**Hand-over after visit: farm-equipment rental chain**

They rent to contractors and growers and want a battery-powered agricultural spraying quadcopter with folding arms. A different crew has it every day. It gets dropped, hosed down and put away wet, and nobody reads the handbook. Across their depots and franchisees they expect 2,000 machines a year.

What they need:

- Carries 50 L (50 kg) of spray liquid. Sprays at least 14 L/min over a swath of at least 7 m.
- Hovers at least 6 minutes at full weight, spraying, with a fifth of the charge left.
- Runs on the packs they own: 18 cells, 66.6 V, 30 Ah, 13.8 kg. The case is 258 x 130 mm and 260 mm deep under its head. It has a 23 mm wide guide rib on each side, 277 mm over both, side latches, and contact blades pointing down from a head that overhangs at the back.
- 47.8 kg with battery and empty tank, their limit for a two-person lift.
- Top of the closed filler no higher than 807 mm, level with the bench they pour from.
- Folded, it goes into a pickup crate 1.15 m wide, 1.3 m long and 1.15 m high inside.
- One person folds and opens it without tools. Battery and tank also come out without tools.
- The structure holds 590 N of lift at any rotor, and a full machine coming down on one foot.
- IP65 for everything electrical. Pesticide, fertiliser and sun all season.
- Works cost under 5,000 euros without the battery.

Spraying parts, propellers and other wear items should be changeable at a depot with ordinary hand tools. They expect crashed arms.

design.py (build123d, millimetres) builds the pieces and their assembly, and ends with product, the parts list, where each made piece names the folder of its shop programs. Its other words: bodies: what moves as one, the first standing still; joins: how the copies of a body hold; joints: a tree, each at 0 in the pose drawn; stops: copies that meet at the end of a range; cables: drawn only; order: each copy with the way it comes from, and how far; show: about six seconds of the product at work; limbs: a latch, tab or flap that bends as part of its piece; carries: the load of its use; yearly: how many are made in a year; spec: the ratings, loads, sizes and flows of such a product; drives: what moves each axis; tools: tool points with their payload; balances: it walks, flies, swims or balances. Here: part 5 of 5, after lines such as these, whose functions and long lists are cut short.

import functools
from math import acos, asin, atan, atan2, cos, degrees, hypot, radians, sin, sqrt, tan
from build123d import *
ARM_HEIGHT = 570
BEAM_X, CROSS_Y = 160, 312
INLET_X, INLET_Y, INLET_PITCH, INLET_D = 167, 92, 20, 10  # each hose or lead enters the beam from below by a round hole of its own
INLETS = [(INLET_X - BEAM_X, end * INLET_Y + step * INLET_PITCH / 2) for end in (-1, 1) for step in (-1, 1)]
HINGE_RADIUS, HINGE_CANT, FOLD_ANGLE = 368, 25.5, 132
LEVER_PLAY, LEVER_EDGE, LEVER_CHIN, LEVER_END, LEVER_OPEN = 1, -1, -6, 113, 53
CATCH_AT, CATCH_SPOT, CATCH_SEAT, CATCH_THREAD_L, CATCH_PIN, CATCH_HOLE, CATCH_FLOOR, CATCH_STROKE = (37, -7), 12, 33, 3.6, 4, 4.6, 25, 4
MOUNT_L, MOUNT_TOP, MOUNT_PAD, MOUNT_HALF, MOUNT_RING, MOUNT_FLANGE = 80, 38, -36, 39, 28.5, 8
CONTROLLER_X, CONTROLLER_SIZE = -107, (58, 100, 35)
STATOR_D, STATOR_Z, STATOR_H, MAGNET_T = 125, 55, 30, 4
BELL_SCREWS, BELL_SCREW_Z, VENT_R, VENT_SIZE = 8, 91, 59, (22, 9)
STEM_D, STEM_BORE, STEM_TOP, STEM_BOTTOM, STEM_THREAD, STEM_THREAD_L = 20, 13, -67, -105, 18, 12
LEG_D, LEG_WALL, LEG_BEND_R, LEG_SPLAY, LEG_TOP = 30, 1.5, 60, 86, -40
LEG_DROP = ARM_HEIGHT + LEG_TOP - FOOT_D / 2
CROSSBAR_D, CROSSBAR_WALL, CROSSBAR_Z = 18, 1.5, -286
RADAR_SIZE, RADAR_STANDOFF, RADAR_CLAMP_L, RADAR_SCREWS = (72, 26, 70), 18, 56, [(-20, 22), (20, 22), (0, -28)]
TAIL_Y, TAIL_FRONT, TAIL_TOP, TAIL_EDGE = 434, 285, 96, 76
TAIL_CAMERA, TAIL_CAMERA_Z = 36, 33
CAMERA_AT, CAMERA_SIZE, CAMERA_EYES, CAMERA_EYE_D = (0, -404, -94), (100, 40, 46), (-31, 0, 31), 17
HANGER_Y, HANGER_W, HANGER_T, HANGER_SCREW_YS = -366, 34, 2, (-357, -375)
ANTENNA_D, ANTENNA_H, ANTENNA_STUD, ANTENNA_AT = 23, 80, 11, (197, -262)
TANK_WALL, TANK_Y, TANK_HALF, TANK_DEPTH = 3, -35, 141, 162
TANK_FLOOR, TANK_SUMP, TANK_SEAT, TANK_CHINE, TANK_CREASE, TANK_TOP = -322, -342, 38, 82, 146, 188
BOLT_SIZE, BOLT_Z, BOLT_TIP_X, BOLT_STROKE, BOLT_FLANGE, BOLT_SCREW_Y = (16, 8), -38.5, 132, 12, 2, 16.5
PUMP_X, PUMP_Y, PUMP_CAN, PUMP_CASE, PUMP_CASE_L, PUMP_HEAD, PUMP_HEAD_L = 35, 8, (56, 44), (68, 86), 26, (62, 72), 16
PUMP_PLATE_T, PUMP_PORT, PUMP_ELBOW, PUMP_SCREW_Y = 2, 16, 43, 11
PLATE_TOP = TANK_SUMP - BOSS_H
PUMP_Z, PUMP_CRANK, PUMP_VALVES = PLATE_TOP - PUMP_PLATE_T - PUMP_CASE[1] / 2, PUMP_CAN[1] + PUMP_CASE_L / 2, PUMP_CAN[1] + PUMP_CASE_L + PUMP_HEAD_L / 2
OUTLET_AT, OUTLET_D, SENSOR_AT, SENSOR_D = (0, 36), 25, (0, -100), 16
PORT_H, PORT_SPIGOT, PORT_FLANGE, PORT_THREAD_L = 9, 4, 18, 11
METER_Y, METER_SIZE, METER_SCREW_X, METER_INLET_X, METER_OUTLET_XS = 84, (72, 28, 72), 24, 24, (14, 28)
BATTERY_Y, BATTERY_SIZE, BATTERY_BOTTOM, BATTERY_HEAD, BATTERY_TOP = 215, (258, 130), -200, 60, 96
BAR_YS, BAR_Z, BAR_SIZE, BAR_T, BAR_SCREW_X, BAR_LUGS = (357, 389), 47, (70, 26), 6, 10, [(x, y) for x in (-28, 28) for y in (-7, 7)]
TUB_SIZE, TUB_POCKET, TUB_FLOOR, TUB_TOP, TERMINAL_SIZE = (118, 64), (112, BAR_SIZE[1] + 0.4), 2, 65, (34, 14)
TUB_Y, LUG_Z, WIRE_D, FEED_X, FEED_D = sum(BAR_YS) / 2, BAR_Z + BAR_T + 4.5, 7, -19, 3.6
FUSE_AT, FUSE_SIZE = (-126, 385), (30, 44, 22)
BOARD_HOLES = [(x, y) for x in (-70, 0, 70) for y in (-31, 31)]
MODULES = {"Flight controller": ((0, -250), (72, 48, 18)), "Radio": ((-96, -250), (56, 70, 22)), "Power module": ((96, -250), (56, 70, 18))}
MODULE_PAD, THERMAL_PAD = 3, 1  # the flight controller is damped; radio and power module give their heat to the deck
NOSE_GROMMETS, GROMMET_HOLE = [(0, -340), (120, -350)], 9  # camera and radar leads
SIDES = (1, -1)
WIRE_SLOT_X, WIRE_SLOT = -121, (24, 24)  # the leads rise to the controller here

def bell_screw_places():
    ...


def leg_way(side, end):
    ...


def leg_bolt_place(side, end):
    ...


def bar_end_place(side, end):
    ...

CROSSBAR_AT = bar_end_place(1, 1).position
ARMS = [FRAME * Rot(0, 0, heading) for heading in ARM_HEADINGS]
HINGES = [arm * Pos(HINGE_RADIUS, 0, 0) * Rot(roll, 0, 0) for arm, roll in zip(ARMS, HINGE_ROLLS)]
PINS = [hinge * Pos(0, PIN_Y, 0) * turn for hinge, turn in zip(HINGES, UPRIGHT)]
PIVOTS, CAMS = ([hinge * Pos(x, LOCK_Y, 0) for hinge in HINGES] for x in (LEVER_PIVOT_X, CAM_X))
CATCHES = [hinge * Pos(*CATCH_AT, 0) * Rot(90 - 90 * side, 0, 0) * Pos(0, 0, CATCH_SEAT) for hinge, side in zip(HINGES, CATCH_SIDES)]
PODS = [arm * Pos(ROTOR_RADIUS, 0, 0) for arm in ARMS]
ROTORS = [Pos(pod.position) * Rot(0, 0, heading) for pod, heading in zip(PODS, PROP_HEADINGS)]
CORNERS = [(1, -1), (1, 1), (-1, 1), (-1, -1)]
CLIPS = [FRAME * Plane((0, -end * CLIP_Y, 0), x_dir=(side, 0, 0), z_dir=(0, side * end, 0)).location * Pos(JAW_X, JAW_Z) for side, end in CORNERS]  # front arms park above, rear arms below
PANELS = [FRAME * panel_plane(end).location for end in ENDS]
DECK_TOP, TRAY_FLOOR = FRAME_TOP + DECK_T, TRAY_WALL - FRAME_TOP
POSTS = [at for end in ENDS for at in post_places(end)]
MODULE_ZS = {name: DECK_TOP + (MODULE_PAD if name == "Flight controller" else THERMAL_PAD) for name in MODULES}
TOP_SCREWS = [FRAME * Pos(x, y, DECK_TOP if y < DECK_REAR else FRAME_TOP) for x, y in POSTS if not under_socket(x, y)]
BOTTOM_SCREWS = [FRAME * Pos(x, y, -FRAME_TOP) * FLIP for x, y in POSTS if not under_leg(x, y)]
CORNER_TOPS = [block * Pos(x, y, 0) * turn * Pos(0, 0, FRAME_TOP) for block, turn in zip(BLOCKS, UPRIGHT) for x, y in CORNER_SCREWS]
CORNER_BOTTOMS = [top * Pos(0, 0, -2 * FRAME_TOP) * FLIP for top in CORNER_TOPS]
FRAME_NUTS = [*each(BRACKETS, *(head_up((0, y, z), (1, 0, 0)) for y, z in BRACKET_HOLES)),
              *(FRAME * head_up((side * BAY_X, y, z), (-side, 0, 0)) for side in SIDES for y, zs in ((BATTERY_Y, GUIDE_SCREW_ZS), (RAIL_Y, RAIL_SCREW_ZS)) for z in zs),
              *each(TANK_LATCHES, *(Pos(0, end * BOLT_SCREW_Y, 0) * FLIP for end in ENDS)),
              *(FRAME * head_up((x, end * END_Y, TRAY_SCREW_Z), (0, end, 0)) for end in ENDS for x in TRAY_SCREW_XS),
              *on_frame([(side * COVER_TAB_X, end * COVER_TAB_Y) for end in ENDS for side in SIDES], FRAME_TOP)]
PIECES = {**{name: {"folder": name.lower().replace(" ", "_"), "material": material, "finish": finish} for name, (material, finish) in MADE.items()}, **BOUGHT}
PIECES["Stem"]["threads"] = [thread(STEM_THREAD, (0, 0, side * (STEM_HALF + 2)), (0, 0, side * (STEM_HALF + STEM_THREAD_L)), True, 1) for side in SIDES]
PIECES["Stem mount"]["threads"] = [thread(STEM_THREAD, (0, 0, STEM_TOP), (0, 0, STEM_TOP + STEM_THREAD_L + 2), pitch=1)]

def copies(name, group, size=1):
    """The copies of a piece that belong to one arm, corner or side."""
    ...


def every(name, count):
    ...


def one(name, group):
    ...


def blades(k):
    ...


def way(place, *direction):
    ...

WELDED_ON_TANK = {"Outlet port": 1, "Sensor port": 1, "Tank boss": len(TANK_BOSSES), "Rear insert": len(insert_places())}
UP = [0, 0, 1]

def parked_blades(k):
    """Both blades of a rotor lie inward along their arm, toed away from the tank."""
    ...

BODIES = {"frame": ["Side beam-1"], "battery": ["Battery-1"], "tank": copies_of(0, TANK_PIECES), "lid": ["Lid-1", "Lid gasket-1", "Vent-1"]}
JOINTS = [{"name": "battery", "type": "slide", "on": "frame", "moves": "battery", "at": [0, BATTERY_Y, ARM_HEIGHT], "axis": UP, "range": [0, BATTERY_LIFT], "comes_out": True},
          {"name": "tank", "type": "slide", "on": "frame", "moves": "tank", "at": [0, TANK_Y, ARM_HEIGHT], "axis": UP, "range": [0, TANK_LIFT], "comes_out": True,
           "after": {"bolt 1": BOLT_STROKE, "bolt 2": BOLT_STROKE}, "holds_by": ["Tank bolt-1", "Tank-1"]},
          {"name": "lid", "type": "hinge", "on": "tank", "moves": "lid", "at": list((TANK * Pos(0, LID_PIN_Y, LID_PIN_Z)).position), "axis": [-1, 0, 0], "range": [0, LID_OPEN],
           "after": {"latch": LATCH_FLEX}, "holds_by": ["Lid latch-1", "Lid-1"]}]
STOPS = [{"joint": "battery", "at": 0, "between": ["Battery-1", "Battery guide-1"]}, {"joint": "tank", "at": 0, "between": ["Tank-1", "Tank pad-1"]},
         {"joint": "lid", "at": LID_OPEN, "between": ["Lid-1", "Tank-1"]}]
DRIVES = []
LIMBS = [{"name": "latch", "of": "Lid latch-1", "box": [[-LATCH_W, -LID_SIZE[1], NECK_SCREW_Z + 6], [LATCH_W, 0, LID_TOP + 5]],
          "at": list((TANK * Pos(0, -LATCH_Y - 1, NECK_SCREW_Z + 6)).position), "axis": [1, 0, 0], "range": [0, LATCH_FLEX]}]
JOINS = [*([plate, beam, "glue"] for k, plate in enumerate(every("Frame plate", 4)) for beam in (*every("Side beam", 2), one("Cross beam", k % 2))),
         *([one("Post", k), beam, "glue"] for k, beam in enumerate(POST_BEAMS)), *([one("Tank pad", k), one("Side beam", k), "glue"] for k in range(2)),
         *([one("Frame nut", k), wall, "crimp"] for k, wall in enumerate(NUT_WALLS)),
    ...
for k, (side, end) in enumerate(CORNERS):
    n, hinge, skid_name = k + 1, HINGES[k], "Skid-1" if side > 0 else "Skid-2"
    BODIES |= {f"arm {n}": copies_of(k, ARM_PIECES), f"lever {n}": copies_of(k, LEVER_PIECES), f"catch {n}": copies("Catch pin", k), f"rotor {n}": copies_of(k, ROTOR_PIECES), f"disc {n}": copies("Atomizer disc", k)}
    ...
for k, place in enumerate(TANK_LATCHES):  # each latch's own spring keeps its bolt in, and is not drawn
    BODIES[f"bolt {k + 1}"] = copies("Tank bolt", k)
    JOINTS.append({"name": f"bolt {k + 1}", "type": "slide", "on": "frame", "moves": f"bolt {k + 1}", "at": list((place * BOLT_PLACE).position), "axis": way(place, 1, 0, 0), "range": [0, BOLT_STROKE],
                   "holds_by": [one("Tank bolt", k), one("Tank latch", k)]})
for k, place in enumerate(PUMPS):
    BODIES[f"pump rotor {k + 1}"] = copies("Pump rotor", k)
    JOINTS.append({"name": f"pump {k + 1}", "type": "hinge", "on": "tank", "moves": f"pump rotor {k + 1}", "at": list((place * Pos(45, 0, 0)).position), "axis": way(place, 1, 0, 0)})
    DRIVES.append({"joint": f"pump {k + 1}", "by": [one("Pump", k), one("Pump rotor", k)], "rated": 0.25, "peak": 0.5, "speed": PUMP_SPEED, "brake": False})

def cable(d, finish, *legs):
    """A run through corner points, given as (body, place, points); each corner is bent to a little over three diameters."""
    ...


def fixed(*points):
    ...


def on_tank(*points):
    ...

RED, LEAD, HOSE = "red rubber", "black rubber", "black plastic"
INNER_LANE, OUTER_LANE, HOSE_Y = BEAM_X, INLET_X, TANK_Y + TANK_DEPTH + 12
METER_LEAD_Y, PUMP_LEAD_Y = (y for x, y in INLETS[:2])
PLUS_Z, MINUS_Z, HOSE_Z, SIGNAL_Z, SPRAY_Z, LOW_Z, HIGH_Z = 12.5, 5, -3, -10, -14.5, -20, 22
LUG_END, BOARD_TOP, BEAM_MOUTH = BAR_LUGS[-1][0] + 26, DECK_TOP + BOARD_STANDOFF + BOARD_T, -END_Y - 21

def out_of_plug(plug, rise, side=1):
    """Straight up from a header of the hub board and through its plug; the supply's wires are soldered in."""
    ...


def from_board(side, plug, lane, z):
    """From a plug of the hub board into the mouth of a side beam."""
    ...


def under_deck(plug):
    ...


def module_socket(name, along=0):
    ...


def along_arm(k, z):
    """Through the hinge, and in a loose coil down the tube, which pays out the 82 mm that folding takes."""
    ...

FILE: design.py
# Rails. 66.6 V (75.6 V charged), 190 A hovering and 760 A for seconds: battery, socket, two bus bars, and a pair of 10 mm2 silicone wires to each 200 A controller, which feeds
#   its stator by three 6 mm2 phase leads and needs no encoder or brake. The battery's protection board and its button switch this rail; disarming stops every drive.
# The same voltage, 13 A spraying and 22 A at the drives' peak: bus bars, 25 A fuse, hub board, and there a 5 A fuse for each pump (1.5 A) and atomizer (2.4 A), whose drivers are built in.
# 12 V, 4 A (1.7 A used) and 5 V, 3 A: the power module, on its own lead from the 3 A fuse, so that the spray drives can't pull it down. 5 V feeds the flight controller, and 12 V the radio
#   and, each by its own fuse, both cameras, the radar and the flow meter, which also reads the level switch.
# Each controller has its own pulse-width line, and is one end of the CAN bus of its side. The radar has its own serial line. Both masts are cabled to the flight controller's RTK receiver.
# Black leads other than the minus and phase wires hold several cores; plugs, cable ties and the braided sleeves at the hinges are not drawn
CABLES = []

for k, (side, end) in enumerate(CORNERS):
    arm, where, near, far = f"arm {k + 1}", "rear" if end > 0 else "front", OUTER_LANE if end > 0 else INNER_LANE, OUTER_LANE if end < 0 else INNER_LANE
    for bar, finish, z, y in zip(BAR_YS, (RED, LEAD), (PLUS_Z, MINUS_Z), (5.5, -5.5)):
        row = bar + 7 * end
        CABLES.append(cable(WIRE_D, finish, fixed((side * LUG_END, row, LUG_Z), (side * 78, row, LUG_Z), (side * 122, min(row, 372), z), (side * near, min(row, 372), z), (side * near, end * near, z)),
                            *along_arm(k, z), (arm, PODS[k], [(-180, y, 0), (WIRE_SLOT_X + 4, y, 0), (WIRE_SLOT_X + 4, y, MOUNT_TOP)])))
    CABLES += [cable(5, LEAD, fixed(*from_board(side, f"{where} controller", far, SIGNAL_Z), (side * far, end * far, SIGNAL_Z)), *along_arm(k, SIGNAL_Z),
                     (arm, PODS[k], [(-190, 0, SIGNAL_Z), (WIRE_SLOT_X - 7, 0, SIGNAL_Z), (WIRE_SLOT_X - 7, 0, MOUNT_TOP)])),
               cable(4, LEAD, fixed(*from_board(side, f"{where} atomizer", far, SPRAY_Z), (side * far, end * far, SPRAY_Z)), *along_arm(k, SPRAY_Z),
                     (arm, PODS[k], [(-190, 0, SPRAY_Z - 2), (-60, 0, SPRAY_Z - 2), (-40, 0, -9), (-4.2, 0, -9), (-4.2, 0, STEM_BOTTOM - 14)]))]
    # The hoses rise side by side behind the tank, and part between it and the battery
    outlet_x, outlet_z, rise, parting = METER_OUTLET_XS[end < 0], PLATE_TOP - PUMP_PLATE_T - 20, INLET_Y + end * INLET_PITCH / 2, BATTERY_BOTTOM + 28 + 9 * end
    CABLES.append(cable(8, HOSE, fixed((side * outlet_x, METER_Y + 22, outlet_z), (side * outlet_x, HOSE_Y, outlet_z), (side * outlet_x, HOSE_Y, parting), (side * (119 + 3 * end), HOSE_Y, parting + 10), (side * 152, rise + 16, parting + 48),
                                       (side * OUTER_LANE, rise, -90), (side * OUTER_LANE, rise, HOSE_Z), (side * OUTER_LANE, end * OUTER_LANE, HOSE_Z)),
                        *along_arm(k, HOSE_Z), (arm, PODS[k], [(-190, 15, HOSE_Z), (-100, 15, HOSE_Z), (-50, 0, 0), (2.2, 0, 0), (2.2, 0, STEM_BOTTOM - 14)])))
    CABLES += [cable(5.5, LEAD, (arm, PODS[k], [(CONTROLLER_X + CONTROLLER_SIZE[0] / 2, y, 41.5), (-59, y, 41.5), (-49, y, STATOR_Z - 5)])) for y in (-9, 0, 9)]
RECEIVER_TOP = MODULE_ZS["Flight controller"] + MODULES["Flight controller"][1][2]
for side in SIDES:
    upper, lower, elbow, port = PUMP_Z + PUMP_PORT, PUMP_Z - PUMP_PORT, side * (PUMP_X + PUMP_ELBOW), PUMP_Y - PUMP_VALVES + 16
    CABLES += [cable(12, HOSE, on_tank((side * 28, OUTLET_AT[1], upper), (side * 67, OUTLET_AT[1], upper), (elbow, port + 12, upper), (elbow, port, upper))),
               cable(12, HOSE, on_tank((elbow, port, lower), (elbow, PUMP_Y, lower), (side * METER_INLET_X, METER_Y - 40, lower), (side * METER_INLET_X, METER_Y - 20, lower))),
               cable(6, LEAD, fixed(*from_board(side, "pump", OUTER_LANE, LOW_Z), (side * OUTER_LANE, -190, LOW_Z), (side * OUTER_LANE, -150, -9), (side * OUTER_LANE, PUMP_LEAD_Y, -9), (side * OUTER_LANE, PUMP_LEAD_Y, -42),
                                    (side * (TANK_HALF + 4), -INLET_Y, -80), (side * (TANK_HALF + 4), -INLET_Y, -334), (side * 86, PUMP_Y - 38, PUMP_Z + 51), (side * (PUMP_X + 20), PUMP_Y - 38, PUMP_Z + 20))),
               cable(3, LEAD, fixed(*((side * x, ANTENNA_AT[1], z) for x, z in ((28, RECEIVER_TOP), (28, RECEIVER_TOP + 10), (136, RECEIVER_TOP + 10), (150, DECK_TOP + 1.7), (ANTENNA_AT[0] - 13.5, DECK_TOP + 1.7)))))]
FUSE_FACE, FUSE_TOP, UNDER_TANK = FUSE_AT[0] + FUSE_SIZE[0] / 2, TRAY_FLOOR + MODULE_PAD + FUSE_SIZE[2], TANK_SUMP - PORT_H - 5
METER_PLUG = (METER_SIZE[0] / 2, METER_Y, PLATE_TOP - 16)
for bar, finish, y in zip(BAR_YS, (RED, LEAD), (FUSE_AT[1] - 13, FUSE_AT[1])):  # 2.5 mm2, from under a screw of each bus bar to the fuse block
    CABLES.append(cable(FEED_D, finish, fixed((FEED_X, bar, BAR_Z + BAR_T), (FEED_X, bar, TUB_TOP + 12), (-74, bar, TUB_TOP + 12), (-74, bar, -14), (-92, y, -14), (FUSE_FACE, y, -14))))
FEED_END = module_socket("Power module", -12)
CABLES += [cable(7, LEAD, fixed((FUSE_FACE, FUSE_AT[1] + 13, -18), (96, FUSE_AT[1] + 13, -18), (120, 350, HIGH_Z - 4), (INNER_LANE + 1, 350, HIGH_Z - 4), (INNER_LANE + 1, 290, HIGH_Z), (INNER_LANE + 1, -290, HIGH_Z),
                                *from_board(1, "supply", INNER_LANE + 1, HIGH_Z - 4)[::-1])),
           cable(4, LEAD, fixed((-134, 400, FUSE_TOP), (-134, 400, 30), (-INNER_LANE, 374, 30), (-INNER_LANE, 356, 30), (-INNER_LANE, 334, HIGH_Z), (-INNER_LANE, BEAM_MOUTH, HIGH_Z), (-130, BEAM_MOUTH, HIGH_Z),
                                (-110, -340, 52), (-90, -298, 58), (50, -298, 58), (FEED_END[0], -300, FEED_END[2]), FEED_END)),
           cable(4, LEAD, fixed((0, TAIL_Y - 21, TAIL_CAMERA_Z - 14), (0, 390, TAIL_CAMERA_Z - 14), (-100, 390, HIGH_Z), (-130, 360, HIGH_Z), (-OUTER_LANE, 360, HIGH_Z), *from_board(-1, "tail camera", OUTER_LANE, HIGH_Z)[::-1])),
           cable(4, LEAD, fixed(*from_board(-1, "flow meter", INNER_LANE, LOW_Z), (-INNER_LANE, -190, LOW_Z), (-OUTER_LANE, -130, -15), (-OUTER_LANE, METER_LEAD_Y, -15), (-OUTER_LANE, METER_LEAD_Y, -42), (-TANK_HALF - 3, -INLET_Y - 8, -80),
                                (-TANK_HALF - 3, -INLET_Y - 8, -336), (-112, 20, -352), (-64, METER_Y, METER_PLUG[2]), (-METER_PLUG[0], *METER_PLUG[1:]))),
           cable(3, LEAD, on_tank((0, SENSOR_AT[1] - 11, UNDER_TANK), (0, SENSOR_AT[1] - 26, UNDER_TANK), (28, SENSOR_AT[1] - 26, UNDER_TANK), (28, 48, UNDER_TANK),
                                  (52, 72, UNDER_TANK), (52, METER_Y, METER_PLUG[2]), METER_PLUG)),
           cable(4, LEAD, fixed(*under_deck("camera"), (*NOSE_GROMMETS[0], 8), (*NOSE_GROMMETS[0], CAMERA_AT[2]), (0, HANGER_Y + 8, CAMERA_AT[2]))),
           cable(4, LEAD, fixed(*under_deck("radar"), (*NOSE_GROMMETS[1], 0), (*NOSE_GROMMETS[1], -58), (152, -326, -96), (178, -351, CROSSBAR_Z + 32),
                                (140, -CROSSBAR_AT.Y + 4, CROSSBAR_Z + 12), (33, -CROSSBAR_AT.Y + 4, CROSSBAR_Z + 12), (33, -CROSSBAR_AT.Y - RADAR_STANDOFF, CROSSBAR_Z + 12)))]
for plug, (x, y, z) in (("Radio", module_socket("Radio")), ("Power module", module_socket("Power module")),
                        *((plug, module_socket("Flight controller", along)) for plug, along in (("links", -12), ("spraying", 0), ("commands", 12)))):  # hub board to the modules on the deck
    start, top = out_of_plug(plug, 14)
    CABLES.append(cable(4, LEAD, fixed(start, top, (x, -CROSS_Y, top[2]), (x, -CROSS_Y, z), (x, y, z))))


# ---- Order of assembly
def put(names, heading=None, travel=40, **more):
    return {"put": [names] if isinstance(names, str) else names, **({"from": list(heading), "travel": travel} if heading else {}), **more}


def group(name, *steps):
    return {"group": name, "steps": list(steps)}


DOWN = [0, 0, -1]
ORDER = [put(["Frame plate-1", "Frame plate-2"]), put(every("Side beam", 2), UP, 80), put(every("Cross beam", 2), UP, 80), put(every("Post", len(POSTS)), UP, 80), put(every("Corner block", 4), UP, 80),
         put(copies("Frame dowel", 0, 8), DOWN), put(every("Bottom screw", len(BOTTOM_SCREWS)), DOWN), put(every("Corner bottom screw", len(CORNER_BOTTOMS)), DOWN),
         put(["Frame plate-3", "Frame plate-4"], UP, 80), put(copies("Frame dowel", 1, 8), UP), put(every("Corner top screw", len(CORNER_TOPS)), UP),
         group("deck", put("Deck-1"), put(every("Board standoff", len(BOARD_HOLES)), DOWN)), put("@deck", UP), put(every("Top screw", len(TOP_SCREWS)), UP), put(every("Tank pad", 2), UP),
         put(every("Inlet grommet", 2 * len(INLETS)), DOWN), *(put(one("Frame nut", k), way(at, 0, 0, 1), 20) for k, at in enumerate(FRAME_NUTS)), put(every("Antenna", 2), UP), put(every("Antenna nut", 2), DOWN, 15)]
for k, side in enumerate(SIDES):
    ORDER += [put(one("Battery guide", k), (-side, 0, 0)), put(copies("Guide screw", k, 2), (-side, 0, 0)), put(one("Tank rail", k), (-side, 0, 0)), put(copies("Rail screw", k, 2), (-side, 0, 0)),
              put(one("Clip bracket", k), (side, 0, 0)), put(copies("Bracket screw", k, 4), (side, 0, 0)), put([one("Tank latch", k), one("Tank bolt", k)], DOWN), put(copies("Tank latch screw", k, 2), DOWN)]
for k, (side, end) in enumerate(CORNERS):
    ORDER += [group(f"hinge base {k + 1}", put(one("Hinge base", k)), put(one("Cable liner", 4 + k), way(HINGES[k], 1, 0, 0))),
              put(f"@hinge base {k + 1}", way(ARMS[k], 1, 0, 0), 70),
              group(f"clip {k + 1}", put(one("Parking clip", k)), put(one("Clip lining", k), way(CLIPS[k], 1, 0, 0), 70)), put(f"@clip {k + 1}", (side, 0, 0), 60), put(copies("Clip screw", k, 2), (0, -end, 0), 35)]
ORDER += [put(every("Spigot screw", 8)[::2], UP), put(every("Spigot screw", 8)[1::2], DOWN)]
for k, side in enumerate(SIDES):
    steps = [put(one("Skid", k))]
    for j, corner in enumerate(CORNERS):
        if corner[0] == side:
            bolt = leg_bolt_place(*corner)
            steps += [put(one("Foot", j), along=one("Skid", k)), put(one("Leg collar", j), -leg_way(*corner), 280), put(one("Leg socket", j), -leg_way(*corner), 50),
                      put(one("Leg bolt", j), way(bolt, 0, 0, 1), 55), put(one("Leg nut", j), way(bolt, 0, 0, -1), 20)]
    ORDER += [group(f"skid {k + 1}", *steps), put(f"@skid {k + 1}", DOWN, 30)]
ORDER += [put(every("Leg screw", 8), DOWN, 20),
          group("front bar", put("Crossbar-1"), group("radar", put("Radar clamp-1"), put("Radar-1", (0, -1, 0)), put(every("Radar screw", 3), (0, 1, 0))), put("@radar", (1, 0, 0), 220),
                put(every("Radar clamp screw", 2), DOWN), put("Bar end-1", (1, 0, 0)), put("Bar end-4", (-1, 0, 0))),
          group("rear bar", put("Crossbar-2"), put("Bar end-2", (1, 0, 0)), put("Bar end-3", (-1, 0, 0))),
          put("@front bar", (0, -LEG_SPLAY, -LEG_DROP), 50), put("@rear bar", (0, LEG_SPLAY, -LEG_DROP), 50)]
for k, corner in enumerate(CORNERS):
    ORDER += [put(one("Collar bolt", k), way(bar_end_place(*corner), 1, 0, 0), 25), put(one("Collar nut", k), way(bar_end_place(*corner), -1, 0, 0), 15)]
ORDER += [group("nose tray", put("Nose tray-1"), put(every("Grommet", 2), DOWN), put("Camera hanger-1", DOWN), put(every("Hanger screw", 2), DOWN, 15), put(every("Hanger nut", 2), UP),
                put(["Camera-1", *every("Camera glass", 3)], DOWN), put("Camera screw-1", (1, 0, 0), 15), put("Camera screw-2", (-1, 0, 0), 15)),
          put("@nose tray", (0, -1, 0), 100), put(copies("Tray screw", 0, 3), (0, -1, 0), 15),
          group("tail tray", put("Tail tray-1"), put("Module pad-2", UP, 70), put("Fuse block-1", UP, 70)),
          put("@tail tray", (0, 1, 0), 100), put(copies("Tray screw", 1, 3), (0, 1, 0), 15),
          put(["Battery socket-1", "Plus contact-1", "Minus contact-1", "Socket seal-1"], UP), put(every("Socket screw", 2), UP), put("Bar tub-1", UP), put(every("Bus bar", 2), UP), put(every("Bar screw", 4), UP),
          put(every("Lug", 8), UP), put(every("Lug screw", 8), UP), put(every("Potting", 2), in_place="poured"), put("Hub board-1", UP), put(every("Board screw", len(BOARD_HOLES)), UP),
          put(["Module pad-1", *every("Thermal pad", 2)], UP), put(["Flight controller-1", "Power module-1"], UP), put(["Radio-1", *every("Radio antenna", 2)], UP)]
for k in range(4):
    n, pod, hinge, pin = k + 1, PODS[k], HINGES[k], PINS[k]
    out, left, right = way(pod, 1, 0, 0), way(pod, 0, 1, 0), way(pod, 0, -1, 0)
    (low_outer, high_outer), (low_inner, high_inner) = copies("Bearing outer ring", k, 2), copies("Bearing inner ring", k, 2)
    washers = copies("Blade washer", k, 4)
    ORDER += [group(f"arm {n}", put(one("Hinge sleeve", k)), *(put(bush, way(pin, 0, 0, side)) for bush, side in zip(copies("Hinge bush", k, 2), SIDES)),
                    put(one("Strike pin", k), way(pin, 0, 0, 1), 70), put(one("Cable liner", k), way(hinge, -1, 0, 0)), put(one("Arm tube", k), out, 90),
                    *(put(screw_name, way(hinge, 0, 0, side)) for screw_name, side in zip(copies("Tube screw", k, 2), SIDES)),
                    group(f"controller {n}", put(one("Saddle", k)), put(one("Controller", k), UP), put(copies("Controller screw", k, 2), DOWN, 70)), put(f"@controller {n}", out, 180),
                    put(one("Saddle screw", k), left),
                    group(f"motor {n}", put(one("Motor base", k)), put([low_outer, low_inner], DOWN), put(one("Bearing spacer", k), UP, 50), put(one("Bearing spring", k), UP),
                          put([high_outer, high_inner], UP), put(one("Stator", k), UP, 50),
                          group(f"bell {n}", put(one("Bell cap", k)), put(one("Motor shaft", k), UP, 70), put(one("Bell ring", k), DOWN),
                                *(put(screw_name, way(ROTORS[k] * at, 0, 0, 1), 15) for screw_name, at in zip(copies("Bell screw", k, BELL_SCREWS), bell_screw_places())), put(one("Magnet ring", k), DOWN, 50)),
                          put(f"@bell {n}", UP, 60), put(one("Retainer", k), DOWN), put(one("Shaft screw", k), DOWN), put(one("Motor mount", k), DOWN), put(copies("Motor screw", k, 4), DOWN, 70)),
                    put(f"@motor {n}", out, 130), put(one("Key screw", k), DOWN), put(copies("Clamp screw", k, 2), DOWN),
                    put(one("Stem grommet", k), DOWN), put(one("Stem mount", k), DOWN), put(copies("Stem screw", k, 2), DOWN), put(one("Stem", k), DOWN),
                    put([one(name, k) for name in ("Atomizer", "Atomizer nut", "Atomizer disc")], DOWN), put(one("Left shell", k), left, 90), put(one("Right shell", k), right, 90),
                    *(put(screw_name, heading, 50) for screw_name, heading in zip(copies("Shell screw", k, 2), (left, right)))),
              put(f"@arm {n}", out, 40), put(one("Hinge pin", k), way(pin, 0, 0, 1), 60), put(one("Hinge clip", k), way(pin, -1, 0, 0), 15),
              group(f"lever {n}", put(one("Lock lever", k)), put(one("Lock cam", k), way(hinge, 0, 1, 0)), put(one("Cam bolt", k), way(hinge, 0, 0, 1), 50)),
              put(f"@lever {n}", way(hinge, 0.5, -sqrt(3) / 2, 0), 50, turn={"at": list(PIVOTS[k].position), "axis": way(hinge, 0, 0, -1), "angle": LEVER_OPEN - 5}),
              put(one("Lock pin", k), way(pin, 0, 0, 1), 50), put([one("Catch body", k), one("Catch pin", k)], way(CATCHES[k], 0, 0, 1), 20),
              put(one("Prop hub", k), UP), put(copies("Hub screw", k, 4), UP), put(copies("Pivot sleeve", k, 2), UP), put(washers[::2], UP), put(blades(k), UP), put(washers[1::2], UP),
              put(copies("Wave washer", k, 2), UP), put(one("Top plate", k), UP), put(copies("Pivot screw", k, 2), UP, 50)]
ORDER += [group("canopy", put("Canopy-1"), put("Nose panel-1", (0, -1, 0))), put("@canopy", UP, 120),
          group("tail cover", put("Tail cover-1"), group("tail panel", put("Tail panel-1"), put("Tail camera-1", way(PANELS[1], 0, 0, -1))), put("@tail panel", (0, 1, 0))), put("@tail cover", UP, 120),
          put(every("Cover screw", 4), UP),
          group("tank", put("Tank-1"), put(["Outlet port-1", "Sensor port-1", *every("Tank boss", 4)], DOWN), put(every("Rear insert", WELDED_ON_TANK["Rear insert"]), (0, 1, 0)),
                put(every("Rivet nut", 4), (0, 1, 0)), put(copies("Rivet nut", 2, 2), (0, -1, 0)),
                group("pump module", put("Pump plate-1"), *(put([one("Pump", k), one("Pump rotor", k)], DOWN) for k in range(2)), put("Flow meter-1", DOWN), put(every("Pump screw", 6), UP)),
                put("@pump module", DOWN, 80), put(every("Plate screw", 4), DOWN, 80), put(["Outlet-1", "Level sensor-1"], DOWN, 150),
                put("Strainer-1", UP, 90), put(every("Lid hinge", 2), (0, 1, 0)), put(every("Hinge screw", 4), (0, 1, 0)),
                group("lid", put("Lid-1"), put("Lid gasket-1", DOWN), put("Vent-1", UP)), put("@lid", UP), put("Lid pin-1", (1, 0, 0), 50), put("Lid pin-2", (-1, 0, 0), 50),
                put("Lid latch-1", (0, -1, 0)), put(every("Latch screw", 2), (0, -1, 0))),
          put("@tank", UP, 560, aside={one("Tank bolt", k): [side * BOLT_STROKE, 0, 0] for k, side in enumerate(SIDES)}), put("Battery-1", UP, 320)]


def on_all(name, value):
    return {f"{name} {n}": value for n in range(1, 5)}


PARKED = {joint: angle for k in range(4) for joint, angle in parked_blades(k).items()}
SPRAYING = {**{f"rotor {k + 1}": 1080 if k % 2 else -1080 for k in range(4)}, **{f"atomizer {k + 1}": -2880 if k % 2 else 2880 for k in range(4)}, "pump 1": 1800, "pump 2": 1800}
product = {
    "name": "Agricultural spraying quadcopter, 50 L",
    "yearly": 2000,
    "pieces": PIECES,
    "bodies": BODIES,
    "joins": JOINS,
    "joints": JOINTS,
    "stops": STOPS,
    "limbs": LIMBS,
    "drives": DRIVES,
    "tools": [{"on": "Tank-1", "at": [0, TANK_Y, ARM_HEIGHT - 60], "payload_kg": 50}],
    "balances": True,
    "cables": CABLES,
    "order": ORDER,
    "show": [{"move": SPRAYING, "seconds": 3, "steady": True}, {"move": PARKED | on_all("catch", CATCH_STROKE), "seconds": 0.7}, {"move": on_all("lock", LEVER_OPEN), "seconds": 0.3},
             {"move": on_all("fold", FOLD_ANGLE), "seconds": 2}],
    "carries": [{"on": ["Tank-1"], "newtons": 490}],
    # IP65 comes from sealed units, plugs and socket, sealed motor windings, potted bus bars and a lacquered board; the covers only shed spray, and the bays under them drain
    "spec": {"grams": 47800, "size": [None, None, 807], "volts": 66.6, "ip": 65, "loads": [{"on": "Prop hub-1", "newtons": 590, "way": UP}]},
}
